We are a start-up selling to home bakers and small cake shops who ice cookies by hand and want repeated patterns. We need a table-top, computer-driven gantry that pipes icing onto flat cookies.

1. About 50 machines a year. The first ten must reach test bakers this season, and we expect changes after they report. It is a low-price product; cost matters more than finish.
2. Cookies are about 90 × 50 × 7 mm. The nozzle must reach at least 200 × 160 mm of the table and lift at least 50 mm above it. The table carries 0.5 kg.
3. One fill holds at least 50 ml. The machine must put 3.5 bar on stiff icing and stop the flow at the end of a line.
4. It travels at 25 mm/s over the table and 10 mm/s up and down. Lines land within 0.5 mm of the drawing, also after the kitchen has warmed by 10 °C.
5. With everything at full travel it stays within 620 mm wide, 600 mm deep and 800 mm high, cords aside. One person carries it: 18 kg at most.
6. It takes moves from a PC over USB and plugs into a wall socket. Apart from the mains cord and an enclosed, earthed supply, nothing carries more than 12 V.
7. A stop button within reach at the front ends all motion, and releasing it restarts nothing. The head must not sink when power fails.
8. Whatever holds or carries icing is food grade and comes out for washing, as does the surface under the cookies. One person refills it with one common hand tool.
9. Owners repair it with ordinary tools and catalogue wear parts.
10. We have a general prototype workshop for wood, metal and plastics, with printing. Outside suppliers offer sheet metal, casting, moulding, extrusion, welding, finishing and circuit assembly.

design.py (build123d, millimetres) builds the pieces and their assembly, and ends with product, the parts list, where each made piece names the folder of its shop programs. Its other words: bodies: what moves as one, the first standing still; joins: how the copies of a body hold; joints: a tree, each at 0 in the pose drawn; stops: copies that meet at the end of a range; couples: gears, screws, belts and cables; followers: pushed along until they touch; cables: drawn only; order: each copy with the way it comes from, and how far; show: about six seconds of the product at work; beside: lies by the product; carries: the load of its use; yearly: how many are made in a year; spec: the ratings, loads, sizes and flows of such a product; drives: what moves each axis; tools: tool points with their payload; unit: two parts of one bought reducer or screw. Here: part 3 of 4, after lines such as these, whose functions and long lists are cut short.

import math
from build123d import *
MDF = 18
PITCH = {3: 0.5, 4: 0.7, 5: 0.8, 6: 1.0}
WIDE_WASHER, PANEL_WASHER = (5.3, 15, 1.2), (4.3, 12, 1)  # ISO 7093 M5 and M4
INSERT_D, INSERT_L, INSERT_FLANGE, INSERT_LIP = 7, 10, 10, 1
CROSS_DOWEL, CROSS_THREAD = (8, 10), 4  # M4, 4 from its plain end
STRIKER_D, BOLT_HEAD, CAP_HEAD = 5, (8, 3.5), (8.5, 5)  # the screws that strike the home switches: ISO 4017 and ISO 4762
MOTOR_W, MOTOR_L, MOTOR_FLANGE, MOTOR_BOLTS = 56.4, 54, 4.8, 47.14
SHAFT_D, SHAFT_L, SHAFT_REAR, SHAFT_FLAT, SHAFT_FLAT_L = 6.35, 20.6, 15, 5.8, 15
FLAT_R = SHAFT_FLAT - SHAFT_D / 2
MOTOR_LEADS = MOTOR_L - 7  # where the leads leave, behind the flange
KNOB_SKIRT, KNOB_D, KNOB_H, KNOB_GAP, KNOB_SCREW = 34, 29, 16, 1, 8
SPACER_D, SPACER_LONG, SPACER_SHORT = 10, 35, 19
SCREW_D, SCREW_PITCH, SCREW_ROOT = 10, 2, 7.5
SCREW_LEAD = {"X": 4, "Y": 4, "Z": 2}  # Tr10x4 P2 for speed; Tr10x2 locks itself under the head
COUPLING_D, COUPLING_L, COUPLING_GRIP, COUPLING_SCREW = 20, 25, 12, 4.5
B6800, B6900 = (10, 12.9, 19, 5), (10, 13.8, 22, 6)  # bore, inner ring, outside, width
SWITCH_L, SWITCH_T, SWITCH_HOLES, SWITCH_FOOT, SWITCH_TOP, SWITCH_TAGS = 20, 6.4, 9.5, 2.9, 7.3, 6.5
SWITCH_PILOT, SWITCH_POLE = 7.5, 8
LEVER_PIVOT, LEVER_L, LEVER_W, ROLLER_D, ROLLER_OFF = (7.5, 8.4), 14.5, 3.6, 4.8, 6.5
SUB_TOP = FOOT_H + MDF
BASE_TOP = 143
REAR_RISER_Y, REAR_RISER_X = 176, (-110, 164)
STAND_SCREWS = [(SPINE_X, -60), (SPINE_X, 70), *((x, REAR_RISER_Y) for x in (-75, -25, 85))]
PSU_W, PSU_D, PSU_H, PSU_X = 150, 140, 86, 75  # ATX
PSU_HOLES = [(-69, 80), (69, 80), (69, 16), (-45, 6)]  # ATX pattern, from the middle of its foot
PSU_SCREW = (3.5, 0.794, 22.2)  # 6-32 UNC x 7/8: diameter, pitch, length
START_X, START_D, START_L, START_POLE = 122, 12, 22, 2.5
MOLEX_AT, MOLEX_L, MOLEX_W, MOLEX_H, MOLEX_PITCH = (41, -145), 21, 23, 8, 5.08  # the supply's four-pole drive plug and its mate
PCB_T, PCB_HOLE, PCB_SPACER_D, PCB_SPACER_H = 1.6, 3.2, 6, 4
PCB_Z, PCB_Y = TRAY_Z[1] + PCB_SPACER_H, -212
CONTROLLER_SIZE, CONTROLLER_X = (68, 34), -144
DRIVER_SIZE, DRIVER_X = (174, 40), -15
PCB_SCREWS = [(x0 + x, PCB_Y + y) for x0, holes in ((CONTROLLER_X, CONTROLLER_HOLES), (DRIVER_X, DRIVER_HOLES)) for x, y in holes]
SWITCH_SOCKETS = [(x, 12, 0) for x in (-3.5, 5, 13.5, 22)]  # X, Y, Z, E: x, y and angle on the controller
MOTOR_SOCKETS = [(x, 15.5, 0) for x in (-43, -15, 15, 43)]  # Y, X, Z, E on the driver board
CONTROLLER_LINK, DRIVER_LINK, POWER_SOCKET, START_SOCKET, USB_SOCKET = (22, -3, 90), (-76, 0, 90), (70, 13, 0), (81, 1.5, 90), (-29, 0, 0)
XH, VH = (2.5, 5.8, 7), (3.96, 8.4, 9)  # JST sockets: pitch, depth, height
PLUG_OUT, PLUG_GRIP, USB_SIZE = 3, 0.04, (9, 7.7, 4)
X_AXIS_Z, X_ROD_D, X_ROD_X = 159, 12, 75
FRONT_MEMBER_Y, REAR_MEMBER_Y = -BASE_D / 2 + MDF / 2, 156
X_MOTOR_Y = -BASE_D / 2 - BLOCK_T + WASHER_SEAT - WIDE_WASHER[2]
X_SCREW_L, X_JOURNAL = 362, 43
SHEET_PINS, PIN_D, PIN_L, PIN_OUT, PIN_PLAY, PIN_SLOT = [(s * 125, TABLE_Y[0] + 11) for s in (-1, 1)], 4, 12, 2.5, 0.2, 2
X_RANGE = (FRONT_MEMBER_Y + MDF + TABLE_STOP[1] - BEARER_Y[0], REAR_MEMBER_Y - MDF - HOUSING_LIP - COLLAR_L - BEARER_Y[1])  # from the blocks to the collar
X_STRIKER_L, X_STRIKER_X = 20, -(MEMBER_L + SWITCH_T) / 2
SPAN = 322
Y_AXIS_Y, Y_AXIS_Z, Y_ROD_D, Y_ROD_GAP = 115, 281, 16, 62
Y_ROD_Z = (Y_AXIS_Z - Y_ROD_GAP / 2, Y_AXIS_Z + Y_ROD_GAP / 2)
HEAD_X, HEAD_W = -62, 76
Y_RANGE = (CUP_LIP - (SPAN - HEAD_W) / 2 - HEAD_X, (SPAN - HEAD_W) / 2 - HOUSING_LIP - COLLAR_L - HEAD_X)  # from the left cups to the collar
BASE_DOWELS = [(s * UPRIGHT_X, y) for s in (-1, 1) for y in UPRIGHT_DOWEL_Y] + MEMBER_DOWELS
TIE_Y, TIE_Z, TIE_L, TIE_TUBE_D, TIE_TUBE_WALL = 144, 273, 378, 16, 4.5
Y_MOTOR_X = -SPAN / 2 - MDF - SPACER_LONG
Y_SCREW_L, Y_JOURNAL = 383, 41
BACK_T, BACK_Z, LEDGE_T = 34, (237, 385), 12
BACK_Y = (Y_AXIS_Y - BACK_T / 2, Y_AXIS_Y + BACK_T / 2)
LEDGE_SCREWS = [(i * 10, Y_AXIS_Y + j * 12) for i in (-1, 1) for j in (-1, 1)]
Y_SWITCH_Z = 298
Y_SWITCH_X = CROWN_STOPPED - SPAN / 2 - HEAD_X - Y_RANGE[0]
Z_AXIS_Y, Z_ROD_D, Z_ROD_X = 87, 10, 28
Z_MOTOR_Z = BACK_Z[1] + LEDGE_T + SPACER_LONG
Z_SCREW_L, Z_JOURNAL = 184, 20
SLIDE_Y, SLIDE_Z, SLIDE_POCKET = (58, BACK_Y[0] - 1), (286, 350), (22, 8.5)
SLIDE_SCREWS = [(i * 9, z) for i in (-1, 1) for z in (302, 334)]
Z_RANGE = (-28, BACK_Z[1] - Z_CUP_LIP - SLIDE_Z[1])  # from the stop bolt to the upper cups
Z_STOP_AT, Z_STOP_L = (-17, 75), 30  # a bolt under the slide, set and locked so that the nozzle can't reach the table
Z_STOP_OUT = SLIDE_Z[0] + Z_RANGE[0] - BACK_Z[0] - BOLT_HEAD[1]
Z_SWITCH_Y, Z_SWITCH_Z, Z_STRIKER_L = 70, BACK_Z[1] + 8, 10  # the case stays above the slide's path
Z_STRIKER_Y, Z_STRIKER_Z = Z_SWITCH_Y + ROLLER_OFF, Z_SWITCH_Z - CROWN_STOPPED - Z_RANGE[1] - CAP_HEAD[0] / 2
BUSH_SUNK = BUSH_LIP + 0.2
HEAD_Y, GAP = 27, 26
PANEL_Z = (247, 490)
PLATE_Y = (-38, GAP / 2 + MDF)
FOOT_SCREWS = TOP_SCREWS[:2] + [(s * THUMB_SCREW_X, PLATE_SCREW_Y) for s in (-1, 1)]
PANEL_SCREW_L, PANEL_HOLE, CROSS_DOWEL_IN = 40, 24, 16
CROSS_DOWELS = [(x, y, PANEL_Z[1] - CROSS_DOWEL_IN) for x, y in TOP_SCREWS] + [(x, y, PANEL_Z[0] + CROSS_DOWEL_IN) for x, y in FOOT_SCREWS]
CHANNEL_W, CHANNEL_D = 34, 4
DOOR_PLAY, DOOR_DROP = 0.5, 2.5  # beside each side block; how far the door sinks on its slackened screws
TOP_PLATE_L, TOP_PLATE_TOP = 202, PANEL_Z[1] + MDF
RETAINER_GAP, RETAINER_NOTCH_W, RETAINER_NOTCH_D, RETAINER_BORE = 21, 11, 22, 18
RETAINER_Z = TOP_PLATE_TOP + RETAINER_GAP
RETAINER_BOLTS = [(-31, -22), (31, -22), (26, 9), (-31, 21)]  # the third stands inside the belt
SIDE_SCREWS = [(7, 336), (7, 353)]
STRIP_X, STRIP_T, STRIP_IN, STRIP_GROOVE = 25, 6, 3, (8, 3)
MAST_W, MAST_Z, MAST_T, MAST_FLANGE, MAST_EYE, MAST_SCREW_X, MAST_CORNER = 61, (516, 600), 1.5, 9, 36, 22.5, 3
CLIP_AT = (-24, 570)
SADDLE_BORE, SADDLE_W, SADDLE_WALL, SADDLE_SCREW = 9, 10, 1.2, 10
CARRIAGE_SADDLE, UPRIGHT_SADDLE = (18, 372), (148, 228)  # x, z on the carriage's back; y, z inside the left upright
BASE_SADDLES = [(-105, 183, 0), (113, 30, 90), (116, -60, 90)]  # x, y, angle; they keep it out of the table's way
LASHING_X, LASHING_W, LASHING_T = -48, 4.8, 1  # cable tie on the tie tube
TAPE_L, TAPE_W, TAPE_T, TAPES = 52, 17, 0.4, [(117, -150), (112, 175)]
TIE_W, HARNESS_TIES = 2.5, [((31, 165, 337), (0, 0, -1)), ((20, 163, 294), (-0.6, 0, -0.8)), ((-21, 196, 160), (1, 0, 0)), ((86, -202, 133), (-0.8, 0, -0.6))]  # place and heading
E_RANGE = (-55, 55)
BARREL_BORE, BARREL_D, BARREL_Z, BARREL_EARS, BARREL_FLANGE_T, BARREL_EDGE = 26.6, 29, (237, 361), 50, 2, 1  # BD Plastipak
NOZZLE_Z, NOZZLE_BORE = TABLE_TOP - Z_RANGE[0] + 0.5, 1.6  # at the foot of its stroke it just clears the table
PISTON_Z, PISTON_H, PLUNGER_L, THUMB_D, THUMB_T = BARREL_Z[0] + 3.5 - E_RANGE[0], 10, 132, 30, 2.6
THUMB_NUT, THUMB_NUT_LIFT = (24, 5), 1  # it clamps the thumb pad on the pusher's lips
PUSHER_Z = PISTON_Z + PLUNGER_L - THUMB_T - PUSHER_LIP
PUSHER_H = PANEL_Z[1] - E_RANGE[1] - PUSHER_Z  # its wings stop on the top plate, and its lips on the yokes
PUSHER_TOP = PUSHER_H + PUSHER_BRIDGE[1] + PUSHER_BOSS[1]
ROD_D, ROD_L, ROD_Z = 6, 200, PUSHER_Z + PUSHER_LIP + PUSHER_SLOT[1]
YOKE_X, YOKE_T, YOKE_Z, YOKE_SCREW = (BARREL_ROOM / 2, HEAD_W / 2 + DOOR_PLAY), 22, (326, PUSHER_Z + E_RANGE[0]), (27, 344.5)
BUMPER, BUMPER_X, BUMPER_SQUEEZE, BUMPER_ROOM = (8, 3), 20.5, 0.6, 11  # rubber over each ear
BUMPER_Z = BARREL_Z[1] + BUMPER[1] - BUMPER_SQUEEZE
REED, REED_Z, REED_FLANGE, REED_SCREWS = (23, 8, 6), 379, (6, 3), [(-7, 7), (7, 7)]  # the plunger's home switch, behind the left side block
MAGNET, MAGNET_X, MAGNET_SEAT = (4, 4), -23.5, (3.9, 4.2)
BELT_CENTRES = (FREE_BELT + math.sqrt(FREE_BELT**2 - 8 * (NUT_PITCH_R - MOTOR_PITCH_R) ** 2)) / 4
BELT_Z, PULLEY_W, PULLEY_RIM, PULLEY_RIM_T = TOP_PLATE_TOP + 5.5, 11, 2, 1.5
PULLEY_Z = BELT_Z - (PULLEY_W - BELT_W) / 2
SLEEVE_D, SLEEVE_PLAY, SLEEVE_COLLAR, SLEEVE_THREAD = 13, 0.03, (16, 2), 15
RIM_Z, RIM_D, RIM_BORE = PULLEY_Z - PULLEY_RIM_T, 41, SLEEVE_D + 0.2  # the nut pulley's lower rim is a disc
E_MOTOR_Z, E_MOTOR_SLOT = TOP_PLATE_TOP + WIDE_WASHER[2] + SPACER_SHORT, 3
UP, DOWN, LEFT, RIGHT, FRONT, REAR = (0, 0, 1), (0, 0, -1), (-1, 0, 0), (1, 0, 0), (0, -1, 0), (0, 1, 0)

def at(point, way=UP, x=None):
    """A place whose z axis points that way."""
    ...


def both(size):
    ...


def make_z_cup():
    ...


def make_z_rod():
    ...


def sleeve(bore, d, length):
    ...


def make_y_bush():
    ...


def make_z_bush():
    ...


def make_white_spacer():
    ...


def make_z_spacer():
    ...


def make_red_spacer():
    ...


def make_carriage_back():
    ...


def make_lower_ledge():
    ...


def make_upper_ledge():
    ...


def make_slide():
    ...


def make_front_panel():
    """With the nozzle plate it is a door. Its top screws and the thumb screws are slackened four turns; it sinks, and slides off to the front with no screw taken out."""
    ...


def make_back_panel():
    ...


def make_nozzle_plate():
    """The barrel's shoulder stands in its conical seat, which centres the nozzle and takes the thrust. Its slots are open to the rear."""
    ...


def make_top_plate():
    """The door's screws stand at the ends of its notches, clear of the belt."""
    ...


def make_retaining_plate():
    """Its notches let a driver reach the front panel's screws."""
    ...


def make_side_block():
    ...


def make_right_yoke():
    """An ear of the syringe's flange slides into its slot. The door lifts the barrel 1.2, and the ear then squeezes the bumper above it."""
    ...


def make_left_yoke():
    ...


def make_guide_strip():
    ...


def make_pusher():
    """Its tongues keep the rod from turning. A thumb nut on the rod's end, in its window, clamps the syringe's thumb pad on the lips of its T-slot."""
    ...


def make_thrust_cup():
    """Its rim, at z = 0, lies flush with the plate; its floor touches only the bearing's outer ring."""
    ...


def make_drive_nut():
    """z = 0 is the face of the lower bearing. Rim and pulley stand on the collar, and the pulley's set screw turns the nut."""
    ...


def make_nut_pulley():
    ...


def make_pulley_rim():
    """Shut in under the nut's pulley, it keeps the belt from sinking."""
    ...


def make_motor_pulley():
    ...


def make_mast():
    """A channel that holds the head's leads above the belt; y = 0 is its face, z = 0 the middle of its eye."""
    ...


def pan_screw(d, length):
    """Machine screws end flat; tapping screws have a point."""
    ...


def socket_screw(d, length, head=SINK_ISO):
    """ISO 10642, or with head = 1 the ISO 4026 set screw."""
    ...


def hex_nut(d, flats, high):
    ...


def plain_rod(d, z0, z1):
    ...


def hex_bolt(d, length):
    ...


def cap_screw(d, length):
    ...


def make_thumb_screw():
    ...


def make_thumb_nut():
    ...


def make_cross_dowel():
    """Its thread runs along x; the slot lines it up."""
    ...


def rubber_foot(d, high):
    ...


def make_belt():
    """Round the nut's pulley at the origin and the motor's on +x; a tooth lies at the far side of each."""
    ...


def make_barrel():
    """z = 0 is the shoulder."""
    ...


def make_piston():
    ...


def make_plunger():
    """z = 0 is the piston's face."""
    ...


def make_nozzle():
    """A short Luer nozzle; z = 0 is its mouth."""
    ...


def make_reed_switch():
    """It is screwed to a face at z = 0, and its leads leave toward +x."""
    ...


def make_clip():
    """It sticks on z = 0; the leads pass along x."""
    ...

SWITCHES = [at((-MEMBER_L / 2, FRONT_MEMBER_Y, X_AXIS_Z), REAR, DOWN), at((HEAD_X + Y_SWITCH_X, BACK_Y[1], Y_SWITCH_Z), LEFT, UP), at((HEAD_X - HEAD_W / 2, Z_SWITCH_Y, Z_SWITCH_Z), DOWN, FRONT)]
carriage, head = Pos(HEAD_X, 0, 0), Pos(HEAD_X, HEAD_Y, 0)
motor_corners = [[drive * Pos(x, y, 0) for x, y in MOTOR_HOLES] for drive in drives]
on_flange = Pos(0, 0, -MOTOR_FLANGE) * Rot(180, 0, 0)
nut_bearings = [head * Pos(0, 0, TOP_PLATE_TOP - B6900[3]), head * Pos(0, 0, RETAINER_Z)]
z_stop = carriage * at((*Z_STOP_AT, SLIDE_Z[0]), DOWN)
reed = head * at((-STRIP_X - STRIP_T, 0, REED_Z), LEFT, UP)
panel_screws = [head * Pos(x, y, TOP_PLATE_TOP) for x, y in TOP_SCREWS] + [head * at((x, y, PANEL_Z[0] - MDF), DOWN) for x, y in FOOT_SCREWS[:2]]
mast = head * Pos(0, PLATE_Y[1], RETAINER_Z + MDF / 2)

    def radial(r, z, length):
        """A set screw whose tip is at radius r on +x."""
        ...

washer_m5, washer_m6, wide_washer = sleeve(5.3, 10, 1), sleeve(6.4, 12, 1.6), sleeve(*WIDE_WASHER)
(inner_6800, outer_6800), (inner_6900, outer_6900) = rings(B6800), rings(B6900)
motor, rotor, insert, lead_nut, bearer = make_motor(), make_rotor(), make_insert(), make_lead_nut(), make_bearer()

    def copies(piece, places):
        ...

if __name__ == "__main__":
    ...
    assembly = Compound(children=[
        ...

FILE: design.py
        *copies(make_white_spacer(), motor_corners[1]),  # White spacer
        *copies(insert, [place * Pos(0, 0, SPACER_LONG + MDF) for place in motor_corners[1]]),  # Upright insert
        *copies(pan_screw(5, 55), [place * on_flange for place in motor_corners[1]]),  # Y motor screw

        carriage * make_carriage_back(),  # Carriage back-1
        *copies(make_y_bush(), [carriage * at((s * (HEAD_W / 2 - BUSH_SUNK), Y_AXIS_Y, z), (s, 0, 0)) for s in (-1, 1) for z in Y_ROD_Z]),  # Y bush
        carriage * Pos(0, 0, BACK_Z[0]) * make_lower_ledge(),  # Lower ledge-1
        carriage * Pos(0, 0, BACK_Z[1]) * make_upper_ledge(),  # Upper ledge-1
        *copies(socket_screw(4, 20), [carriage * at((x, y, z + way[2] * LEDGE_T), way) for z, way in zip(BACK_Z, (DOWN, UP)) for x, y in LEDGE_SCREWS]),  # Ledge screw
        *copies(make_z_cup(), [carriage * at((s * Z_ROD_X, Z_AXIS_Y, z), way) for z, way in zip(BACK_Z, (UP, DOWN)) for s in (-1, 1)]),  # Z cup
        *copies(make_z_rod(), [carriage * Pos(s * Z_ROD_X, Z_AXIS_Y, sum(BACK_Z) / 2) for s in (-1, 1)]),  # Z rod
        *copies(make_z_spacer(), motor_corners[2]),  # Z spacer
        *copies(pan_screw(5, 50), [place * on_flange for place in motor_corners[2]]),  # Z motor screw
        carriage * make_slide(),  # Slide-1
        *copies(make_z_bush(), [carriage * at((s * Z_ROD_X, Z_AXIS_Y, z - way[2] * BUSH_SUNK), way) for z, way in zip(SLIDE_Z, (DOWN, UP)) for s in (-1, 1)]),  # Z bush
        carriage * at((-HEAD_W / 2, Z_STRIKER_Y, Z_STRIKER_Z), LEFT) * cap_screw(STRIKER_D, Z_STRIKER_L),  # Z striker-1
        z_stop * Pos(0, 0, Z_STOP_OUT) * hex_bolt(STRIKER_D, Z_STOP_L),  # Z stop-1
        z_stop * hex_nut(5, 8, 2.7),  # Z stop nut-1

        head * make_back_panel(),  # Back panel-1
        *copies(socket_screw(5, 30), [head * at((x, GAP / 2 + CHANNEL_D, z), FRONT) for x, z in SLIDE_SCREWS]),  # Slide screw
        head * make_front_panel(),  # Front panel-1
        head * make_left_yoke(),  # Left yoke-1
        head * make_right_yoke(),  # Right yoke-1
        *copies(pan_screw(4.2, 38), [head * at((s * YOKE_SCREW[0], GAP / 2 - YOKE_T, YOKE_SCREW[1]), FRONT) for s in (-1, 1)]),  # Yoke screw
        *copies(rubber_foot(*BUMPER), [head * Pos(s * BUMPER_X, 0, BUMPER_Z) for s in (-1, 1)]),  # Bumper
        *copies(make_side_block(), [head * Pos(s * (YOKE_X[1] + MDF / 2), 0, 0) for s in (-1, 1)]),  # Side block
        *copies(pan_screw(4.2, 32), [head * at((s * (YOKE_X[1] + MDF), y, z), (s, 0, 0)) for s in (-1, 1) for y, z in SIDE_SCREWS]),  # Side screw
        *copies(make_guide_strip(), [head * Rot(0, 0, angle) for angle in (0, 180)]),  # Guide strip
        reed * make_reed_switch(),  # Reed switch-1
        *copies(pan_screw(2.2, 9.5), [reed * Pos(x, y, REED_FLANGE[1]) for x, y in REED_SCREWS]),  # Reed screw
        head * Pos(0, 0, PANEL_Z[0] - MDF) * make_nozzle_plate(),  # Nozzle plate-1
        head * Pos(0, 0, PANEL_Z[1]) * make_top_plate(),  # Top plate-1
        *copies(make_cross_dowel(), [head * at((x, y - CROSS_THREAD, z), REAR, UP) for x, y, z in CROSS_DOWELS]),  # Cross dowel
        *copies(sleeve(*PANEL_WASHER), panel_screws),  # Panel washer
        *copies(pan_screw(4, PANEL_SCREW_L), [place * Pos(0, 0, PANEL_WASHER[2]) for place in panel_screws]),  # Panel screw
        *copies(make_thumb_screw(), [head * at((x, y, PANEL_Z[0] - MDF), DOWN) for x, y in FOOT_SCREWS[2:]]),  # Thumb screw
        head * Pos(0, 0, BARREL_Z[0]) * make_barrel(),  # Barrel-1
        head * Pos(0, 0, PISTON_Z) * make_piston(),  # Piston-1
        head * Pos(0, 0, PISTON_Z) * make_plunger(),  # Plunger-1
        head * Pos(0, 0, NOZZLE_Z) * make_nozzle(),  # Nozzle-1
        head * Pos(0, 0, PUSHER_Z) * make_pusher(),  # Pusher-1
        head * Pos(0, 0, ROD_Z + ROD_L) * plain_rod(ROD_D, -ROD_L, 0),  # Plunger rod-1
        head * Pos(0, 0, PUSHER_Z + PUSHER_TOP) * hex_nut(6, 10, 3),  # Lock nut-1
        head * Pos(0, 0, PISTON_Z + PLUNGER_L) * make_thumb_nut(),  # Thumb nut-1
        head * Pos(MAGNET_X, 0, PUSHER_Z + PUSHER_H - MAGNET_SEAT[1]) * plain_rod(MAGNET[0], 0, MAGNET[1]),  # Magnet-1
        *copies(make_thrust_cup(), [head * at((0, 0, TOP_PLATE_TOP), UP), head * at((0, 0, RETAINER_Z), DOWN)]),  # Thrust cup
        *copies(inner_6900, nut_bearings),  # Nut bearing inner
        *copies(outer_6900, nut_bearings),  # Nut bearing outer
        head * Pos(0, 0, TOP_PLATE_TOP) * make_drive_nut(),  # Drive nut-1
        head * Pos(0, 0, RIM_Z) * make_pulley_rim(),  # Pulley rim-1
        head * Pos(0, 0, PULLEY_Z) * make_nut_pulley(),  # Nut pulley-1
        head * Pos(BELT_CENTRES, 0, PULLEY_Z) * make_motor_pulley(),  # Motor pulley-1
        *copies(socket_screw(3, 6, 1), [head * Pos(x, 0, 0) * radial(r, PULLEY_Z + PULLEY_W / 2, 6) for x, r in ((BELT_CENTRES, FLAT_R), (0, (SLEEVE_D - SLEEVE_PLAY) / 2))]),  # Pulley screw
        head * Pos(0, 0, BELT_Z) * make_belt(),  # Belt-1
        head * Pos(0, 0, RETAINER_Z) * make_retaining_plate(),  # Retaining plate-1
        *copies(insert, [head * at((x, y, PANEL_Z[1] + INSERT_LIP + 0.2), DOWN) for x, y in RETAINER_BOLTS]),  # Plate insert
        *copies(washer_m5, [head * Pos(x, y, RETAINER_Z + MDF) for x, y in RETAINER_BOLTS]),  # Retainer washer
        *copies(pan_screw(5, 55), [head * Pos(x, y, RETAINER_Z + MDF + 1) for x, y in RETAINER_BOLTS]),  # Retainer bolt
        *copies(hex_nut(5, 8, 2.7), [head * at((x, y, RETAINER_Z), DOWN) for x, y in RETAINER_BOLTS]),  # Retainer nut
        *copies(make_red_spacer(), motor_corners[3]),  # Red spacer
        *copies(wide_washer, [place * Pos(0, 0, SPACER_SHORT) for place in motor_corners[3]]),  # Spacer washer
        *copies(pan_screw(5, 50), [place * on_flange for place in motor_corners[3]]),  # E motor screw
        *copies(washer_m5, [place * Pos(0, 0, E_MOTOR_Z - PANEL_Z[1]) for place in motor_corners[3]]),  # E motor washer
        *copies(hex_nut(5, 8, 4.7), [place * Pos(0, 0, E_MOTOR_Z - PANEL_Z[1] + 1) for place in motor_corners[3]]),  # E motor nut
        mast * make_mast(),  # Mast-1
        *copies(pan_screw(2.9, 16), [mast * at((s * MAST_SCREW_X, MAST_T, 0), REAR) for s in (-1, 1)]),  # Mast screw
        head * at((CLIP_AT[0], PLATE_Y[1], CLIP_AT[1]), FRONT) * make_clip(),  # Cable clip-1
    ])


def made(name, material, finish, **more):
    return {name: {"folder": name.lower().replace(" ", "_"), "material": material, "finish": finish, **more}}


def each(name, *numbers):
    return [f"{name}-{n}" for n in numbers]


def upto(name, last, first=1):
    return each(name, *range(first, last + 1))


def put(names, way=None, travel=60, **more):
    return {"put": [names] if isinstance(names, str) else names, **({"from": way, "travel": travel} if way else {}), **more}


def group(name, *steps):
    return {"group": name, "steps": list(steps)}


def female(d, start, end):
    return {"male": False, "d": d, "pitch": PITCH[d], "from": start, "to": end}


# The boards are sealed with a clear matt varnish, so that icing wipes off.
TAN, WHITE, CREAM = "MDF", "white plastic", "#e4e6d4 plastic"
MOTOR = "NEMA 23 stepper motor 23-127-DS8, 0.9 N m at 2 A, 1.8 deg, double shaft"
SYRINGE, HOME = "syringe BD Plastipak 50/60 ml, Luer lock, food grade", "micro switch 20 x 6.4 x 10 with roller lever, 30 V 1 A"
STOP = "emergency stop switch 22 mm, latching mushroom button, 1 NC contact 24 V 10 A"
WOOD_INSERT = {"bought": "flanged knurled insert for wood M5 x 10", "material": "brass", "finish": "brass", "threads": [female(5, [0, 0, INSERT_LIP], [0, 0, -INSERT_L])]}
UNC = {"d": PSU_SCREW[0], "pitch": PSU_SCREW[1]}
WASHER = {"bought": "wide washer ISO 7093 M5", "material": "steel", "finish": "zinc steel"}

pieces = {}
for name in ("Sub base", "Spine", "Rear riser", "Base", "Front member", "Rear member", "Motor block", "Table stop", "Bearer", "Deck", "Left upright", "Right upright",
             "Back panel", "Front panel", "Side block", "Nozzle plate", "Top plate", "Retaining plate"):
    pieces |= made(name, "MDF", TAN)
for name in ("Table sheet", "Pad", "Carriage back"):
    pieces |= made(name, "HDPE", WHITE)

for name in ("Left yoke", "Right yoke", "Tie tube"):
    pieces |= made(name, "ABS", WHITE)
for name in ("Lower ledge", "Upper ledge", "Slide"):
    pieces |= made(name, "HDPE", CREAM)
for name in ("X cup", "Y cup", "Z cup"):
    pieces |= made(name, "ABS", "#a9adaa plastic")
for axis, length, journal in (("X", X_SCREW_L, X_JOURNAL), ("Y", Y_SCREW_L, Y_JOURNAL), ("Z", Z_SCREW_L, Z_JOURNAL)):
    unit = f"lead screw Tr10x{SCREW_LEAD[axis]} P{SCREW_PITCH} x {length}, cut on 10 h6 bar, {journal} plain at one end and a flat at the other, with flanged nut"
    pieces |= made(f"{axis} rod", "hardened shaft steel", "chrome")
    pieces[f"{axis} screw"] = {"bought": unit, "material": "steel", "finish": "steel"}
    pieces[f"{axis} nut"] = {"bought": unit, "material": "acetal (POM)", "finish": "black plastic"}
    pieces |= made(f"{axis} bush", "phosphor bronze", "bronze")
for name, standard in {
    "Foot": "FOOT 20x4", "Stand screw": "WOOD 4x40", "Bracket screw": "TAPPING 4.2x19", "Tray screw": "WOOD 3x16",
    "Board screw": "TAPPING 2.9x13", "Knob screw": "ISO4026 M4x10", "Coupling screw": "ISO4026 M4x5", "Collar screw": "ISO4026 M4x5",
    "Nut screw": "TAPPING 2.9x16", "Switch screw": "TAPPING 2.2x13", "Front member screw": "TAPPING 4.2x45", "Rear member screw": "WOOD 4x45", "Block screw": "WOOD 4x30",
    "X motor screw": "TAPPING 4.8x19", "X striker": f"ISO4017 M5x{X_STRIKER_L}", "Striker nut": "ISO4035 M5", "Deck screw": "WOOD 4x30",
    "Tie rod": f"ROD M6x{TIE_L}", "Tie washer": "ISO7089 M6", "Y motor screw": "ISO7045 M5x55", "Ledge screw": "ISO10642 M4x20",
    "Z striker": f"ISO4762 M5x{Z_STRIKER_L}", "Z stop": f"ISO4017 M5x{Z_STOP_L}", "Z stop nut": "ISO4035 M5", "Z motor screw": "ISO7045 M5x50", "Slide screw": "ISO10642 M5x30", "Yoke screw": "TAPPING 4.2x38",
    "Side screw": "TAPPING 4.2x32", "Panel screw": f"ISO7045 M4x{PANEL_SCREW_L}", "Bumper": "FOOT 8x3", "Reed screw": "TAPPING 2.2x9.5", "Magnet": "MAGNET 4x4",
    "Plunger rod": f"ROD M6x{ROD_L}", "Lock nut": "ISO4035 M6", "Pulley screw": "ISO4026 M3x6", "Retainer washer": "ISO7089 M5",
    "Retainer bolt": "ISO7045 M5x55", "Retainer nut": "ISO4035 M5", "E motor screw": "ISO7045 M5x50", "E motor washer": "ISO7089 M5", "E motor nut": "ISO4032 M5",
    "Saddle screw": "TAPPING 2.9x13", "Mast screw": "TAPPING 2.9x16", "Screw bearing inner": "BEARING 6800", "Screw bearing outer": "BEARING 6800",
    "Nut bearing inner": "BEARING 6900", "Nut bearing outer": "BEARING 6900",
}.items():
    pieces[name] = {"bought": standard}
pieces |= {
    **made("Post", "stainless steel 303", "stainless steel"),
    **made("Stop bracket", "aluminium 5052-H32", "aluminium"),
    **made("Mast", "aluminium 5052-H32", "aluminium"),
    **made("Tray", "ABS", "#e8e4c8 plastic"),
    **made("Controller board", "FR4", "green"),
    **made("Driver board", "FR4", "green"),
    **made("Bearing housing", "aluminium 6061-T6", "aluminium"),
    **made("Thrust cup", "aluminium 6061-T6", "aluminium"),
    **made("Collar", "free-cutting steel 11SMnPb30", "blackened steel"),
    **made("White spacer", "PA6", WHITE),
    **made("Z spacer", "PA6", WHITE),
    **made("Red spacer", "PA6", "#e0302c plastic"),
    **made("Guide strip", "ABS", "#1238a0 plastic"),
    **made("Pusher", "acetal (POM)", WHITE),
    **made("Drive nut", "brass C360", "brass", threads=[female(ROD_D, [0, 0, RETAINER_GAP + B6900[3]], [0, 0, RETAINER_GAP + B6900[3] - SLEEVE_THREAD])]),
    **made("Nut pulley", "aluminium 6061-T6", "black anodised aluminium"),
    **made("Pulley rim", "aluminium 5052-H32", "black anodised aluminium"),
    **made("Motor pulley", "aluminium 6061-T6", "black anodised aluminium"),
    "Tie nut": {"bought": "ISO4032 M6", "finish": "blackened steel"},
    "Cookie": {"bought": "sugar cookie 90 x 50", "finish": "#dcb57c plastic", "grams": 22, "prop": True},
    "Motor": {"bought": MOTOR, "material": "steel", "finish": "black paint", "grams": 450},
    "Rotor": {"bought": MOTOR, "material": "steel", "finish": "steel", "grams": 170},
    "Knob": {"bought": "fluted knob 29 mm with skirt, 1/4 in brass bush", "material": "bakelite", "finish": "black plastic", "grams": 16, "threads": [female(4, [KNOB_D / 2 - 1.5, 0, KNOB_SCREW], [SHAFT_D / 2, 0, KNOB_SCREW])]},
    "Coupling": {"bought": "beam coupling D20 L25, 6.35 x 10", "material": "aluminium", "finish": "black anodised aluminium", "grams": 16,
                 "threads": [female(4, [COUPLING_D / 2, 0, z], [d / 2, 0, z]) for z, d in ((COUPLING_SCREW, SHAFT_D), (COUPLING_L - COUPLING_SCREW, SCREW_D))]},
    "Belt": {"bought": "toothed belt HTD 350-5M-09", "material": "rubber CR", "finish": "#3a3a3c rubber", "grams": 12},
    "Home switch": {"bought": HOME, "material": "PBT-GF30", "finish": "black plastic", "grams": 2},
    "Switch lever": {"bought": HOME, "material": "stainless steel 304", "finish": "stainless steel", "grams": 0.3},
    "Reed switch": {"bought": "reed switch in a flanged case 23 x 14 x 6, NC, 30 V 0.25 A", "material": "PBT-GF30", "finish": "black plastic", "grams": 3},
    "Sheet pin": {"bought": f"dowel pin ISO 2338 {PIN_D} x {PIN_L}, A2", "material": "stainless steel 304", "finish": "stainless steel"},
    "Panel washer": {"bought": "wide washer ISO 7093 M4", "material": "steel", "finish": "zinc steel"},
    "Thumb screw": {"bought": f"knurled thumb screw DIN 653 M4 x {PANEL_SCREW_L}, A1", "material": "stainless steel 303", "finish": "stainless steel",
                    "threads": [female(4, [0, 0, 0], [0, 0, -PANEL_SCREW_L]) | {"male": True}]},
    "Thumb nut": {"bought": "flat knurled nut M6, 24 x 5, A1", "material": "stainless steel 303", "finish": "stainless steel", "threads": [female(ROD_D, [0, 0, 0], [0, 0, THUMB_NUT[1]])]},
    "Supply": {"bought": "ATX computer power supply, enclosed and earthed, with mains switch and fuse, 12 V 15 A output, no minimum load", "material": "steel", "finish": "#7c8082 paint", "grams": 1300,
               "threads": [UNC | {"male": False, "from": [x, 0, z], "to": [x, -6, z]} for x, z in PSU_HOLES]},
    "Supply screw": {"bought": "pan head machine screw 6-32 UNC x 7/8", "material": "steel", "finish": "zinc steel", "threads": [UNC | {"male": True, "from": [0, 0, 0], "to": [0, 0, -PSU_SCREW[2]]}]},
    "Stop switch": {"bought": STOP, "material": "PA6", "finish": "yellow plastic", "grams": 35, "threads": [{"male": True, "d": 22, "pitch": 1, "from": [0, 0, 0], "to": [0, 0, -14]}]},
    "Stop knob": {"bought": STOP, "material": "PA6", "finish": "red plastic", "grams": 12},
    "Stop nut": {"bought": "panel nut M22x1", "material": "PA6", "finish": "black plastic", "threads": [{"male": False, "d": 22, "pitch": 1, "from": [0, 0, 0], "to": [0, 0, 4]}]},
    "Start switch": {"bought": "push button switch 12 mm, momentary, 1 NO contact 24 V 2 A", "material": "PA6", "finish": "green plastic", "grams": 6,
                     "threads": [{"male": True, "d": START_D, "pitch": 0.75, "from": [0, 0, 0], "to": [0, 0, -12]}]},
    "Start nut": {"bought": "panel nut M12x0.75", "material": "brass", "finish": "nickel", "threads": [{"male": False, "d": START_D, "pitch": 0.75, "from": [0, 0, 0], "to": [0, 0, 2.5]}]},
    "Supply socket": {"bought": "Molex 8981 4-way in-line socket with crimp contacts, 10 A", "material": "PA6", "finish": WHITE},
    "Supply plug": {"bought": "Molex 8981 4-way plug with crimp contacts, 10 A", "material": "PA6", "finish": WHITE},
    "Toe bolt": {"bought": "pan head machine screw DIN 7985 M5 x 70", "material": "steel", "finish": "zinc steel", "threads": [female(5, [0, 0, 0], [0, 0, -70]) | {"male": True}]},
    **{f"{name} {half}": {"bought": f"{kind} {part}", "material": "PA6", "finish": WHITE} for half, part in (("socket", "header"), ("plug", "plug with crimp contacts"))
       for name, kind in (("Two-way", "JST XH 2-way 3 A"), ("Four-way", "JST XH 4-way 3 A"), ("Six-way", "JST XH 6-way 3 A"), ("Power", "JST VH 2-way 10 A"))},
    "USB socket": {"bought": "USB mini-B socket", "material": "steel", "finish": "nickel", "grams": 1},
    "USB plug": {"bought": "USB mini-B plug, moulded on its lead", "material": "PVC", "finish": "black plastic"},
    "PC plug": {"bought": "USB A plug, moulded on its lead", "material": "PVC", "finish": "black plastic"},
    "Cord connector": {"bought": "IEC C13 plug, moulded on its 3-core mains cord", "material": "PVC", "finish": "black plastic"},
    "Mains plug": {"bought": "earthed mains plug, moulded on its 3-core cord", "material": "PVC", "finish": "black plastic"},
    "Saddle": {"bought": "nylon P-clip 9 mm", "material": "PA6", "finish": WHITE},
    "Cable tie": {"bought": "cable tie 4.8 x 140", "material": "PA6", "finish": WHITE},
    "Harness tie": {"bought": "cable tie 2.5 x 100", "material": "PA6", "finish": WHITE},
    "Tape": {"bought": "gaffer tape, cut length", "material": "fabric", "finish": "black fabric"},
    "Board spacer": {"bought": "nylon spacer 3.2 x 6 x 4", "material": "PA6", "finish": WHITE},
    "Cross dowel": {"bought": "cross dowel M4, 8 x 10", "material": "steel", "finish": "zinc steel", "threads": [female(4, *([x, 0, CROSS_THREAD] for x in both(CROSS_DOWEL[0])))]},
    "Dowel": {"bought": "beech dowel 6 x 20", "material": "beech", "finish": "beech"},
    "Base insert": WOOD_INSERT, "Upright insert": WOOD_INSERT, "Plate insert": WOOD_INSERT, "Striker insert": WOOD_INSERT,
    "X motor washer": WASHER, "Spacer washer": WASHER, "Toe washer": WASHER | {"finish": "blackened steel"},
    "Barrel": {"bought": SYRINGE, "material": "PP", "finish": "clear", "grams": 16},
    "Piston": {"bought": SYRINGE, "material": "silicone", "finish": "black rubber", "grams": 4},
    "Plunger": {"bought": SYRINGE, "material": "PP", "finish": WHITE, "grams": 12},
    "Nozzle": {"bought": "tapered nozzle 1.6 mm x 16, Luer lock, food grade", "material": "stainless steel 316", "finish": "stainless steel", "grams": 2},
    "Cable clip": {"bought": "self-adhesive cable clip 4.5 mm", "material": "PA6", "finish": "#c8b040 plastic"},
}


def spindle(n, bearing_numbers, collar_numbers, screw):
    """All that turns with the motor of a lead screw."""
    return [screw, *(f"{name}-{n}" for name in ("Rotor", "Knob", "Knob screw", "Coupling")), *each("Coupling screw", 2 * n - 1, 2 * n),
            *each("Screw bearing inner", *bearing_numbers), *each("Collar", *collar_numbers), *each("Collar screw", *collar_numbers)]


bodies = {
    "frame": ["Base-1"],
    "table": ["Deck-1", "Table sheet-1", "X nut-1", "X striker-1", "Striker insert-1", "Striker nut-1", *upto("Bearer", 2), *upto("X bush", 4), *upto("Nut screw", 2), *upto("Deck screw", 8),
              *upto("Sheet pin", 2), *upto("Pad", 2), *upto("Cookie", 2)],
    "carriage": ["Carriage back-1", "Lower ledge-1", "Upper ledge-1", "Y nut-1", "Motor-3", *upto("Y bush", 4), *each("Nut screw", 3, 4), *upto("Ledge screw", 8),
                 *upto("Z cup", 4), *upto("Z rod", 2), *upto("Z spacer", 4), *upto("Z motor screw", 4), *each("Screw bearing outer", 6, 7),
                 *each("Home switch", 2, 3), *upto("Switch screw", 6, 3), "Saddle-1", "Saddle screw-1"],
    "head": ["Slide-1", "Z nut-1", "Z striker-1", "Z stop-1", "Z stop nut-1", "Back panel-1", "Front panel-1", "Left yoke-1", "Right yoke-1", "Nozzle plate-1", "Top plate-1", "Barrel-1", "Nozzle-1",
             "Retaining plate-1", "Motor-4", "Belt-1", "Mast-1", "Cable clip-1", "Reed switch-1", *each("Nut screw", 5, 6), *upto("Cross dowel", 8), *upto("Panel washer", 6), *upto("Panel screw", 6),
             *(copy for name in ("Yoke screw", "Bumper", "Side block", "Guide strip", "Reed screw", "Thumb screw", "Thrust cup", "Nut bearing outer", "Mast screw") for copy in upto(name, 2)),
             *(copy for name in ("Z bush", "Slide screw", "Side screw", "Plate insert", "Retainer washer", "Retainer bolt", "Retainer nut", "Red spacer", "Spacer washer",
                                 "E motor screw", "E motor washer", "E motor nut") for copy in upto(name, 4))],
    "plunger": ["Pusher-1", "Plunger rod-1", "Lock nut-1", "Thumb nut-1", "Magnet-1", "Plunger-1", "Piston-1"],
    "x spindle": spindle(1, (1, 2), (1, 2), "X screw-1"),
    "y spindle": spindle(2, (3, 4, 5), (3, 4), "Y screw-1"),
    "z spindle": spindle(3, (6, 7), (5, 6), "Z screw-1"),
    "drive nut": ["Drive nut-1", "Pulley rim-1", "Nut pulley-1", "Pulley screw-2", *upto("Nut bearing inner", 2)],
    "e spindle": ["Rotor-4", "Knob-4", "Knob screw-4", "Motor pulley-1", "Pulley screw-1"],
    **{f"{axis} lever": [f"Switch lever-{n}"] for n, axis in enumerate("xyz", 1)},
}


def fits(names, hosts, word):
    """One join for each copy; the hosts share them out in order."""
    hosts = [hosts] if isinstance(hosts, str) else hosts
    return [[name, hosts[k * len(hosts) // len(names)], word] for k, name in enumerate(names)]


DRIVER_SOCKETS = [*upto("Four-way socket", 4), "Six-way socket-1", "Two-way socket-5", "Power socket-1"]
CONTROLLER_SOCKETS = [*upto("Two-way socket", 4), "Six-way socket-2", "USB socket-1"]
DOOR_DOWELS, BACK_DOWELS = each("Cross dowel", 1, 2, 5, 6), each("Cross dowel", 3, 4, 7, 8)

joins = [
    *fits(upto("Foot", 4), "Sub base-1", "glue"),
    *fits(upto("Dowel", len(BASE_DOWELS)) + upto("Table stop", 2), "Base-1", "glue"),
    *fits(upto("X motor washer", 4), each("Motor block", 1, 2, 1, 2), "glue"),
    *fits(["Striker insert-1"], "Bearer-1", "press"),
    *fits(upto("Sheet pin", 2), "Deck-1", "press"),
    ["Table sheet-1", "Deck-1", "rests"],
    *fits(upto("Base insert", 4), "Base-1", "press"),
    *fits(upto("Upright insert", 4), "Left upright-1", "press"),
    *fits(upto("Plate insert", 4), "Top plate-1", "press"),
    *fits(upto("X cup", 4), ["Front member-1", "Rear member-1"], "glue"),
    *fits(upto("Y cup", 4), ["Left upright-1", "Right upright-1"], "glue"),
    *fits(upto("Z cup", 4), ["Lower ledge-1", "Upper ledge-1"], "press"),
    *fits(upto("Bearing housing", 3), ["Rear member-1", "Right upright-1", "Left upright-1"], "glue"),
    *fits(upto("Screw bearing outer", 7), [*each("Bearing housing", 1, 1, 2, 2, 3), "Lower ledge-1", "Upper ledge-1"], "press"),
    *fits(upto("Screw bearing inner", 7, 5), ["Y screw-1", "Z screw-1", "Z screw-1"], "press"),  # push fits on the h6 screw
    *fits(DOOR_DOWELS, "Front panel-1", "glue"),
    *fits(BACK_DOWELS + upto("Guide strip", 2), "Back panel-1", "glue"),
    *fits(upto("Bumper", 2), ["Left yoke-1", "Right yoke-1"], "glue"),
    ["Magnet-1", "Pusher-1", "press"],
    *fits(upto("Tape", 2), "Base-1", "glue"),
    *fits(DRIVER_SOCKETS, "Driver board-1", "solder"),
    *fits(CONTROLLER_SOCKETS, "Controller board-1", "solder"),
    *([socket.replace("socket", "plug"), socket, "press"] for socket in DRIVER_SOCKETS + CONTROLLER_SOCKETS),  # they plug in by hand and hold by their contacts
    *fits(upto("Thrust cup", 2), ["Top plate-1", "Retaining plate-1"], "glue"),
    *fits(upto("Nut bearing outer", 2), upto("Thrust cup", 2), "press"),
    *fits(upto("Nut bearing inner", 2), "Drive nut-1", "press"),  # push fits, clamped by the retaining plate, so that it lifts off for a new belt
    *fits(upto("X bush", 4), upto("Bearer", 2), "press"),
    *fits(upto("Y bush", 4), "Carriage back-1", "press"),
    *fits(upto("Z bush", 4), "Slide-1", "press"),
    ["Nozzle-1", "Barrel-1", "press"],  # its lugs twist into the Luer lock and draw the taper tight
    *fits(upto("Pad", 2) + upto("Cookie", 2), "Table sheet-1", "rests"),
    ["Cable clip-1", "Mast-1", "glue"],
    ["Cable tie-1", "Tie tube-1", "tie"],
    ["Cord connector-1", "Supply-1", "press"],  # it plugs in by hand
    ["Supply plug-1", "Supply socket-1", "press"],  # it plugs in by hand
    ["Supply socket-1", "Sub base-1", "rests"],
]

X_POINT, Y_POINT, Z_POINT = [0, 0, X_AXIS_Z], [HEAD_X, Y_AXIS_Y, Y_AXIS_Z], [HEAD_X, Z_AXIS_Y, sum(SLIDE_Z) / 2]
E_POINT, E_MOTOR_POINT = [HEAD_X, HEAD_Y, BELT_Z], [HEAD_X + BELT_CENTRES, HEAD_Y, BELT_Z]
LEVERS = [(on, [round(v, 2) for v in (place * Pos(LEVER_PIVOT[0], SWITCH_T / 2, LEVER_PIVOT[1])).position], axis, striker)
          for place, (on, axis, striker) in zip(SWITCHES, (("frame", RIGHT, "X striker-1"), ("carriage", FRONT, "Left upright-1"), ("carriage", RIGHT, "Z striker-1")))]
ENDS = {"table": (X_RANGE, ["Bearer-1", "Table stop-1"], ["Bearer-2", "Collar-1"]),
        "carriage": (Y_RANGE, ["Carriage back-1", "Y cup-1"], ["Carriage back-1", "Collar-3"]),
        "head": (Z_RANGE, ["Z stop-1", "Lower ledge-1"], ["Slide-1", "Z cup-3"]),
        "plunger": (E_RANGE, ["Pusher-1", "Left yoke-1"], ["Pusher-1", "Top plate-1"])}


def joint(name, kind, on, point, axis, travel=None):
    return {"name": name, "type": kind, "on": on, "moves": name, "at": point, "axis": axis, **({"range": travel} if travel else {})}


def bearing(n, kind="Screw"):
    return [f"{kind} bearing inner-{n}", f"{kind} bearing outer-{n}"]


def motor_with_knob(n, shaft, side, *more):
    back = tuple(-v for v in shaft)
    return group(f"motor {n}", put([f"Motor-{n}", f"Rotor-{n}"]), put(f"Knob-{n}", back), put(f"Knob screw-{n}", side), *more)


def home_switch(n, way):
    return put([f"Home switch-{n}", f"Switch lever-{n}"], way), put(each("Switch screw", 2 * n - 1, 2 * n), way)


# Set screws go in with thread locker. Cups and housings are bonded with slow epoxy, and each slide is run from end to end before it sets.
order = [
    put("Sub base-1"), put("Spine-1", UP), put("Rear riser-1", UP), put(upto("Stand screw", len(STAND_SCREWS)), DOWN),
    put("Tray-1", DOWN), put(upto("Tray screw", 3), DOWN), put(upto("Foot", 4), DOWN),
    put("Supply-1", UP, 120), put(upto("Supply screw", 4), REAR),
    put("Stop bracket-1", UP), put(upto("Bracket screw", 2), UP), put(["Stop switch-1", "Stop knob-1"], FRONT, 80), put("Stop nut-1", REAR),
    put("Start switch-1", FRONT), put("Start nut-1", REAR), put("Supply socket-1", UP), put("Supply plug-1", RIGHT, 20),
    group("controller", put("Controller board-1"), put(CONTROLLER_SOCKETS, UP)), group("driver", put("Driver board-1"), put(DRIVER_SOCKETS, UP)),
    put(upto("Board spacer", len(PCB_SCREWS)), UP), put("@controller", UP), put("@driver", UP), put(upto("Board screw", len(PCB_SCREWS)), UP),
    put(upto("Post", 2), UP),
    group("base", put("Base-1"), put(upto("Base insert", 4), DOWN), put(upto("Dowel", len(BASE_DOWELS)), UP), put(upto("Table stop", 2), UP),
          put(upto("Saddle", 5, 3), UP), put(upto("Saddle screw", 5, 3), UP)),
    put("@base", UP), put(upto("Stand screw", 2 * len(STAND_SCREWS), len(STAND_SCREWS) + 1), UP),

    group("table axis",
          put("Bearer-2"), put(each("X bush", 3, 4), FRONT), put(["X screw-1", "X nut-1"], FRONT, 260), put(upto("Nut screw", 2), FRONT, 30),
          group("front bearer", put("Bearer-1"), put(each("X bush", 1, 2), FRONT), put("Striker insert-1", FRONT),
                group("striker", put("X striker-1"), put("Striker nut-1", REAR)), put("@striker", FRONT)),
          put("@front bearer", FRONT, 80),
          put(upto("X rod", 2), REAR, 360), put("Deck-1", UP), put(upto("Deck screw", 8), UP), put(upto("Sheet pin", 2), UP),
          put("Coupling-1", FRONT), put("Coupling screw-2", DOWN), put("Collar-1", REAR),
          group("rear member", put("Rear member-1"), put(each("X cup", 3, 4), FRONT), put("Bearing housing-1", FRONT), put(bearing(1), FRONT), put(bearing(2), REAR)),
          put("@rear member", REAR), put("Collar-2", REAR), put(each("Collar screw", 1, 2), UP),
          group("front member", put("Front member-1"), put(each("X cup", 1, 2), REAR), *home_switch(1, LEFT)), put("@front member", FRONT)),
    put("@table axis", UP), put(upto("Front member screw", 2) + upto("Rear member screw", 2), UP), put(upto("Motor block", 2), FRONT), put(upto("Block screw", 4), FRONT),
    put(upto("X motor washer", 4), FRONT), motor_with_knob(1, REAR, DOWN), put("@motor 1", FRONT), put(upto("X motor screw", 4), FRONT, 80), put("Coupling screw-1", DOWN, 40),
    put("Table sheet-1", UP),

    group("bridge",
          put("Carriage back-1"), put(each("Y bush", 1, 2), LEFT), put(each("Y bush", 3, 4), RIGHT),
          put(["Y screw-1", "Y nut-1"], LEFT, 320), put(each("Nut screw", 3, 4), LEFT, 30), *home_switch(2, REAR), put("Saddle-1", REAR), put("Saddle screw-1", REAR),
          group("lower ledge", put("Lower ledge-1"), put(each("Z cup", 1, 2), UP), put(bearing(6), UP)), put("@lower ledge", DOWN), put(upto("Ledge screw", 4), DOWN),
          put(upto("Z rod", 2), UP),
          group("slide", put("Slide-1"), put(each("Z bush", 1, 2), DOWN), put(each("Z bush", 3, 4), UP), put("Z striker-1", LEFT),
                group("z stop", put("Z stop-1"), put("Z stop nut-1", UP)), put("@z stop", DOWN),
                put(["Z screw-1", "Z nut-1"], DOWN, 140), put(each("Nut screw", 5, 6), DOWN, 30), put("Collar-5", DOWN), put("Collar-6", UP), put(each("Collar screw", 5, 6), FRONT)),
          put("@slide", UP, 180),
          group("upper ledge", put("Upper ledge-1"), put(each("Z cup", 3, 4), DOWN), put(bearing(7), DOWN), *home_switch(3, LEFT)),
          put("@upper ledge", UP), put(upto("Ledge screw", 8, 5), UP),
          put("Coupling-3", UP), put(upto("Z spacer", 4), UP), motor_with_knob(3, DOWN, LEFT), put("@motor 3", UP), put(upto("Z motor screw", 4), UP, 110),
          put(each("Coupling screw", 5, 6), LEFT),
          put(upto("Y rod", 2), RIGHT, 300), put("Collar-3", RIGHT),
          group("right upright", put("Right upright-1"), put(each("Y cup", 3, 4), LEFT), put("Bearing housing-2", LEFT), put(bearing(3), LEFT), put(bearing(4), RIGHT)),
          put("@right upright", RIGHT), put("Collar-4", RIGHT), put(each("Collar screw", 3, 4), FRONT),
          group("left upright", put("Left upright-1"), put(each("Y cup", 1, 2), RIGHT), put("Bearing housing-3", RIGHT), put(bearing(5), RIGHT), put(upto("Upright insert", 4), RIGHT),
                put("Saddle-2", RIGHT), put("Saddle screw-2", RIGHT)),
          put("@left upright", LEFT), put("Tie tube-1", REAR), put("Tie rod-1", RIGHT, 400),
          put("Tie washer-1", LEFT, 20), put("Tie nut-1", LEFT, 20), put("Tie washer-2", RIGHT, 20), put("Tie nut-2", RIGHT, 20)),
    put("@bridge", UP), put(upto("Toe washer", 4), UP), put(upto("Toe bolt", 4), UP, 90),
    put("Coupling-2", LEFT), put(upto("White spacer", 4), LEFT), motor_with_knob(2, RIGHT, UP), put("@motor 2", LEFT), put(upto("Y motor screw", 4), LEFT, 120),
    put(each("Coupling screw", 3, 4), UP),

    group("extruder",
          put("Back panel-1"), put(BACK_DOWELS, REAR),
          group("left yoke", put("Left yoke-1"), put("Bumper-1", RIGHT)), group("right yoke", put("Right yoke-1"), put("Bumper-2", LEFT)),
          put("@left yoke", FRONT), put("@right yoke", FRONT), put(upto("Yoke screw", 2), FRONT),
          put(upto("Guide strip", 2), FRONT), put("Reed switch-1", LEFT), put(upto("Reed screw", 2), LEFT),
          put("Side block-1", LEFT), put("Side block-2", RIGHT), put(each("Side screw", 1, 2), LEFT), put(each("Side screw", 3, 4), RIGHT)),
    put("@extruder", FRONT), put(upto("Slide screw", 4), FRONT),
    group("pusher", put("Pusher-1"), put("Magnet-1", UP), put("Thumb nut-1", FRONT), put("Plunger rod-1", UP), put("Lock nut-1", UP, 200)), put("@pusher", UP, 90),
    group("top plate", put("Top plate-1"), put(upto("Plate insert", 4), DOWN), put("Thrust cup-1", UP), put(bearing(1, "Nut"), UP)),
    put("@top plate", UP, 150), put(each("Panel washer", 3, 4), UP), put(each("Panel screw", 3, 4), UP),
    group("drive nut", put("Drive nut-1"), put("Pulley rim-1", UP), put("Nut pulley-1", UP), put("Pulley screw-2", RIGHT)), put("@drive nut", UP, 130),
    put(upto("Spacer washer", 4), UP), put(upto("Red spacer", 4), UP),
    motor_with_knob(4, DOWN, RIGHT, put("Motor pulley-1", DOWN), put("Pulley screw-1", RIGHT)), put("@motor 4", UP),
    put("Belt-1", in_place="wound"),  # it is endless: it drops over the rod, and the loose motor is hooked into it and drawn back in its slots
    put(upto("E motor screw", 4), UP, 110), put(upto("E motor washer", 4), DOWN, 20), put(upto("E motor nut", 4), DOWN, 20),
    group("retainer", put("Retaining plate-1"), put("Thrust cup-2", DOWN), put(bearing(2, "Nut"), DOWN), put("Mast-1", REAR), put(upto("Mast screw", 2), REAR),
          put(upto("Retainer washer", 4), UP), put(upto("Retainer bolt", 4), UP, 70), put(upto("Retainer nut", 4), DOWN)),
    # The bolts are turned down until the drive nut has no end play; the thin nuts, run up under the plate, then lock them.
    put("@retainer", UP, 120), put("Cable clip-1", FRONT, 10),
    # As at each refill: the syringe slides in from the front, its thumb pad is clamped, and the door follows it and is drawn up.
    group("syringe", put(["Barrel-1", "Piston-1", "Plunger-1"]), put("Nozzle-1", DOWN)), put("@syringe", FRONT),
    group("door", put("Front panel-1"), put(DOOR_DOWELS, REAR), put("Nozzle plate-1", DOWN), put(each("Panel washer", 5, 6), DOWN), put(each("Panel screw", 5, 6), DOWN)),
    put("@door", path=[[0, 0, -DOOR_DROP], [0, -100, 0]]),
    *(put(f"Thumb screw-{n}", path=[[0, 0, -PANEL_HOLE], [0, 11, 0], [s * 40, 0, 0]]) for n, s in ((1, -1), (2, 1))),
    put(upto("Panel washer", 2), FRONT, 30), put(upto("Panel screw", 2), UP, 90),
    put([socket.replace("socket", "plug") for socket in DRIVER_SOCKETS + CONTROLLER_SOCKETS[:-1]], UP, 20), put("USB plug-1", LEFT, 20), put("PC plug-1", UP),
    put("Cord connector-1", REAR), put("Mains plug-1", UP),
    put("Tape-1", path=[[0, 0, 1], [0, -60, 0]]), put("Tape-2", UP, 30), put(["Cable tie-1", *upto("Harness tie", len(HARNESS_TIES))], in_place="tied"),
    put("Pad-1", path=[[0, 0, 1], [0, -110, 0], [0, 0, 60]]), put("Pad-2", path=[[0, 0, 1], [0, -110, 0], [0, 0, 60]]), put(upto("Cookie", 2), UP),
]


def lay(body, *points):
    return [[body, [round(v, 1) for v in point]] for point in points]


def through(point, way, half=6):
    """Straight through a tie or a clip on the frame."""
    return lay("frame", *(Vector(point) + Vector(way) * step for step in (-half, 0, half)))


def strand(route, out, side, twist=0):
    """A route, moved off its centre line for one cable of a bundle; twist turns it further at each point."""
    points, normal, moved = [Vector(*point) for _, point in route], Vector(0, 1, 0.01), []
    for k, (body, _) in enumerate(route):
        ahead = sum(((b - a).normalized() for a, b in zip(points[max(k - 1, 0):k + 1], points[max(k - 1, 0) + 1:k + 2])), Vector()).normalized()
        normal = (normal - ahead * normal.dot(ahead)).normalized()
        shift = (normal * out + ahead.cross(normal) * side).rotate(Axis((0, 0, 0), ahead), twist * k)
        moved += lay(body, points[k] + shift)
    return moved


def plug(board_x, socket, series=XH, pole=0):
    """Down into a plug from above."""
    x, y, angle = socket
    point = (board_x + x + pole * math.cos(math.radians(angle)), PCB_Y + y + pole * math.sin(math.radians(angle)), PCB_Z + PCB_T + series[2] + PLUG_OUT)
    return [[*lay("frame", point)[0], DOWN]]


def cable(d, finish, *stretches):
    return {"d": d, "finish": finish, "through": [point for stretch in stretches for point in stretch]}


OUTLET = MOTOR_W / 2 + 2
SADDLE_OFF = SADDLE_BORE / 2 + SADDLE_WALL
SADDLE_X, SADDLE_Y, SADDLE_Z = HEAD_X + CARRIAGE_SADDLE[0], BACK_Y[1] + SADDLE_OFF, CARRIAGE_SADDLE[1]
LASHING_Y = TIE_Y + (TIE_TUBE_D + SADDLE_BORE) / 2
CLIP_X, CLIP_Y, CLIP_Z = HEAD_X + CLIP_AT[0], HEAD_Y + PLATE_Y[1] - 5, CLIP_AT[1]
E_LEADS = (HEAD_X + BELT_CENTRES - OUTLET, HEAD_Y, E_MOTOR_Z + MOTOR_LEADS)
LOW_Z, SUPPLY_FACE = BASE_TOP + SADDLE_BORE / 2, REAR_RISER_Y - MDF / 2 - PSU_D

CLIPS = [(x, y, BASE_TOP + SADDLE_OFF) for x, y, _ in BASE_SADDLES]

# From the carriage the harness hangs in a loop, long enough for the whole stroke, to a tie on the white tube.
# It drops inside the left upright and is clipped to the base all the way to the front edge, 18 beside the bearers and 10 under the deck.
trunk = lay("carriage", *((SADDLE_X, SADDLE_Y, SADDLE_Z + z) for z in (-10, 0, 10)), (-40, 141, 399), (-28, 150, 412), (-10, 159, 409), (3, 162, 394))
trunk += lay("frame", (13, 164, 377), (25, 165, 360)) + through(*HARNESS_TIES[0]) + lay("frame", (29, 164, 314)) + through(*HARNESS_TIES[1])
trunk += lay("frame", (-2, 160, 276), *((LASHING_X + x, LASHING_Y, TIE_Z) for x in (20, 0, -40)))
trunk += lay("frame", (-120, 158, 271), (-143, 155, 263), *((SADDLE_OFF - SPAN / 2, UPRIGHT_SADDLE[0], UPRIGHT_SADDLE[1] + z) for z in (14, 0, -12)))
trunk += lay("frame", (-155, 152, 190), (-152, 165, 165), (-136, 180, 151)) + through(CLIPS[0], RIGHT, 10) + lay("frame", (-60, 191, 156)) + through(*HARNESS_TIES[2])
trunk += lay("frame", (30, 198, 158), (72, 200, 153), (101, 198, LOW_Z + 1), *((TAPES[1][0], TAPES[1][1] + y, LOW_Z) for y in (9, -10)), (113, 100, LOW_Z))
trunk += through(CLIPS[1], FRONT, 10) + through(CLIPS[2], FRONT, 10) + lay("frame", *((TAPES[0][0], TAPES[0][1] + y, LOW_Z) for y in (40, 10, -9)))
trunk += lay("frame", (115, -180, LOW_Z + 1), (105, -197, 147)) + through(*HARNESS_TIES[3]) + lay("frame", (66, -202, 115), (50, -201, 95))
THICK, THIN, THIN_OUTER = 2.25, (2.95, 1.5), 3.7  # where motor cables and switch leads lie in the bundle
twisted = lay("head", *((E_LEADS[0] + (CLIP_X + 8 - E_LEADS[0]) * t, HEAD_Y + (CLIP_Y - HEAD_Y) * (3 - 2 * t) * t * t, E_LEADS[2] + (CLIP_Z - E_LEADS[2]) * t + 4 * math.sin(math.pi * t) ** 2) for t in (k / 14 for k in range(15))))
twisted += lay("head", (CLIP_X, CLIP_Y, CLIP_Z), (CLIP_X - 8, CLIP_Y, CLIP_Z), (CLIP_X - 17, CLIP_Y, CLIP_Z - 3), (CLIP_X - 25, CLIP_Y, CLIP_Z - 10), (CLIP_X - 30, CLIP_Y, CLIP_Z - 20))

slack = twisted[-1:] + lay("head", (CLIP_X - 35, CLIP_Y + 2, 525), (CLIP_X - 30, 74, 478))
slack += lay("carriage", (-113, 116, 432), (-104, 148, 388), (-96, 155, 340), (-80, 153, 318), (-60, 147, 322), (-49, 141, 342))
MOLEX_Z, MOLEX_POLES = SUB_TOP + MOLEX_H / 2, [MOLEX_AT[1] + k * MOLEX_PITCH for k in (1.5, 0.5)]  # 12 V, ground
PLUG_ENDS, SOCKET_ENDS = ([["frame", [MOLEX_AT[0] + s * MOLEX_L, round(y, 1), MOLEX_Z]] for y in MOLEX_POLES] for s in (1, -1))

# Rails. Mains by a three-core cord to the enclosed supply, which has its own switch, fuse and earth; its green PS_ON lead goes to ground, so that it starts.
# 12 V, 2.5 A from the supply's drive plug: plus through the stop button's NC contact to J7 of the driver board, its 5 A fuse and the contact of relay K1, minus straight to J7.
# The button so cuts all four drives, and K1, which holds itself, drops out. Releasing the button starts nothing: only the start button, on J6, pulls K1 in again.
# The controller sees the power go on the link's POWER line. It ends the job and lowers RUN, which keeps the choppers asleep until the PC orders a new homing run.
# 5 V, 0.1 A for shift registers and choppers from the board's own converter. 5 V, 0.05 A for the controller from the PC's USB port.
# Motors Y, X, Z, E: A4988 choppers A1 to A4 in eighth steps and mixed decay, set to 0.75 A a phase (E: 0.55 A), from J1 to J4 by four cores of 0.34 mm2, coils in parallel.
# Home switches X, Y, Z and the reed switch of E (all NC): inputs RA0 to RA3 of the controller, from its J2 to J5 by two leads each. Homing runs until the switch opens.
# The reed switch opens about 5 before the syringe is empty. The controller counts the rest, and from there the height of the thumb pad for a refill.
# Controller J6 to driver J5: ground, run, data, shift clock, latch and power. There are no brakes and no encoders; the only fan is inside the supply.
cables = [
    *(cable(1.6, f"{colour} plastic", strand(twisted, *spot, twist=60)) for colour, spot in (("#e8641e", (1.3, 0)), ("#1e8c78", (0, 1.3)), ("#e8d890", (-1.3, 0)), ("#c82828", (0, -1.3)))),
    cable(4.5, "black rubber", slack, strand(trunk, THICK, 0), lay("frame", (36, -199, 66)), plug(DRIVER_X, MOTOR_SOCKETS[3])),
    *(cable(1.6, f"{colour} plastic", [["head", [HEAD_X - STRIP_X - STRIP_T - REED[2] / 2, HEAD_Y + s, REED_Z + REED[0] / 2], UP]],
            lay("head", (-98, HEAD_Y + s, 430), (-106, 34 + s, 476), (-116, 52 + s, 492 + s)), strand(slack, s, -3.2)[2:], strand(trunk, 0, s * THIN_OUTER),
            lay("frame", (20, -206, 88 + s), (-60, -204, 84 + s), (-108, -204, 62 + s)), plug(CONTROLLER_X, SWITCH_SOCKETS[3], pole=-s * XH[0] / 2)) for s, colour in ((-1, "#c82828"), (1, "black"))),
    cable(4.5, "grey plastic", [["carriage", [HEAD_X, Z_AXIS_Y + OUTLET, Z_MOTOR_Z + MOTOR_LEADS], REAR]],
          lay("carriage", (-66, 138, 470), (-78, 143, 435), (-84, 139, 390), (-81, 137, 355), (-66, 136, 342), (-50, 135.5, 346)),
          strand(trunk, -THICK, 0), lay("frame", (28, -206, 78), (6, -200, 58)), plug(DRIVER_X, MOTOR_SOCKETS[2])),
    *(cable(1.6, "#b82030 plastic", [["carriage", [HEAD_X + Y_SWITCH_X + SWITCH_TAGS, BACK_Y[1] + SWITCH_T / 2, Y_SWITCH_Z + SWITCH_POLE * s], RIGHT]],
            lay("carriage", (-72, 136, 302 + 6 * s), (-50 - s, 137, 318 + s), (-42, 137.5 + s, 342)), strand(trunk, s * THIN[1], -THIN[0]),
            lay("frame", (20, -196, 80 + s), (-60, -194, 76 + s), (-120, -198, 62 + s)), plug(CONTROLLER_X, SWITCH_SOCKETS[1], pole=-s * XH[0] / 2)) for s in (-1, 1)),
    *(cable(1.6, "white plastic", [["carriage", [HEAD_X - (HEAD_W + SWITCH_T) / 2, Z_SWITCH_Y + SWITCH_POLE * s, Z_SWITCH_Z + SWITCH_TAGS], UP]],
            lay("carriage", (-103, 84 + 4 * s, 409 - s), (-103, 105, 402 - s), (-103, 129, 384 - s), (-94, 139, 366 - s), (-76, 142, 353 - s), (-58, 141, 349 - s), (-49, 139 + s, 354)),
            strand(trunk, s * THIN[1], THIN[0]),
            lay("frame", (20, -201, 72 + s), (-60, -199, 68 + s), (-112, -202, 54 + s)), plug(CONTROLLER_X, SWITCH_SOCKETS[2], pole=-s * XH[0] / 2)) for s in (-1, 1)),
    cable(4.5, "black rubber", [["frame", [0, X_MOTOR_Y - MOTOR_LEADS, X_AXIS_Z - OUTLET], DOWN]], lay("frame", (-6, -244, 95), (-24, -212, 62)), plug(DRIVER_X, MOTOR_SOCKETS[1])),
    cable(4.5, "grey plastic", [["frame", [Y_MOTOR_X - MOTOR_LEADS, Y_AXIS_Y + OUTLET, Y_AXIS_Z], REAR]],
          lay("frame", (-250, 166, 279), (-215, 180, 255), (-190, 196, 190), (-178, 200, 125), (-166, 184, 62), (-157, 155, 35), (-151, 115, 26), (-148, 75, 25), (-140, -20, 25), (-125, -120, 25), (-112, -160, 27),
              (-96, -180, 42), (-74, -192, 54)), plug(DRIVER_X, MOTOR_SOCKETS[0])),
    *(cable(1.6, "#c82828 plastic", [["frame", [X_STRIKER_X, FRONT_MEMBER_Y - SWITCH_TAGS, X_AXIS_Z + SWITCH_POLE * s], FRONT]],
            lay("frame", (-105, -197, X_AXIS_Z + 7 * s), (-111 - s, -199, 149 + 3 * s), (-102, -196 - s, 134), (-92 + 2 * s, -194, 112), (-112 + 2 * s, -195, 84), (-142 + 2 * s, -200, 56)),
            plug(CONTROLLER_X, SWITCH_SOCKETS[0], pole=s * XH[0] / 2)) for s in (-1, 1)),
    cable(3.5, "#e8641e plastic", [[*plug(CONTROLLER_X, CONTROLLER_LINK)[0][:2], UP]], lay("frame", (-106, -213, 43)), plug(DRIVER_X, DRIVER_LINK)),
    *(cable(d, f"{colour} plastic", [["frame", [x, SUPPLY_FACE, 45], FRONT]], lay("frame", (x - 4, -30, 31 + d), (x - 16, -105, 26 + d), (x - 38, end[1][1] + 3, 25 + d)), [[*end, LEFT]])
      for d, colour, x, end in ((2.4, "yellow", 118, PLUG_ENDS[0]), (2.4, "black", 124, PLUG_ENDS[1]), (1.6, "green", 128, PLUG_ENDS[1]))),
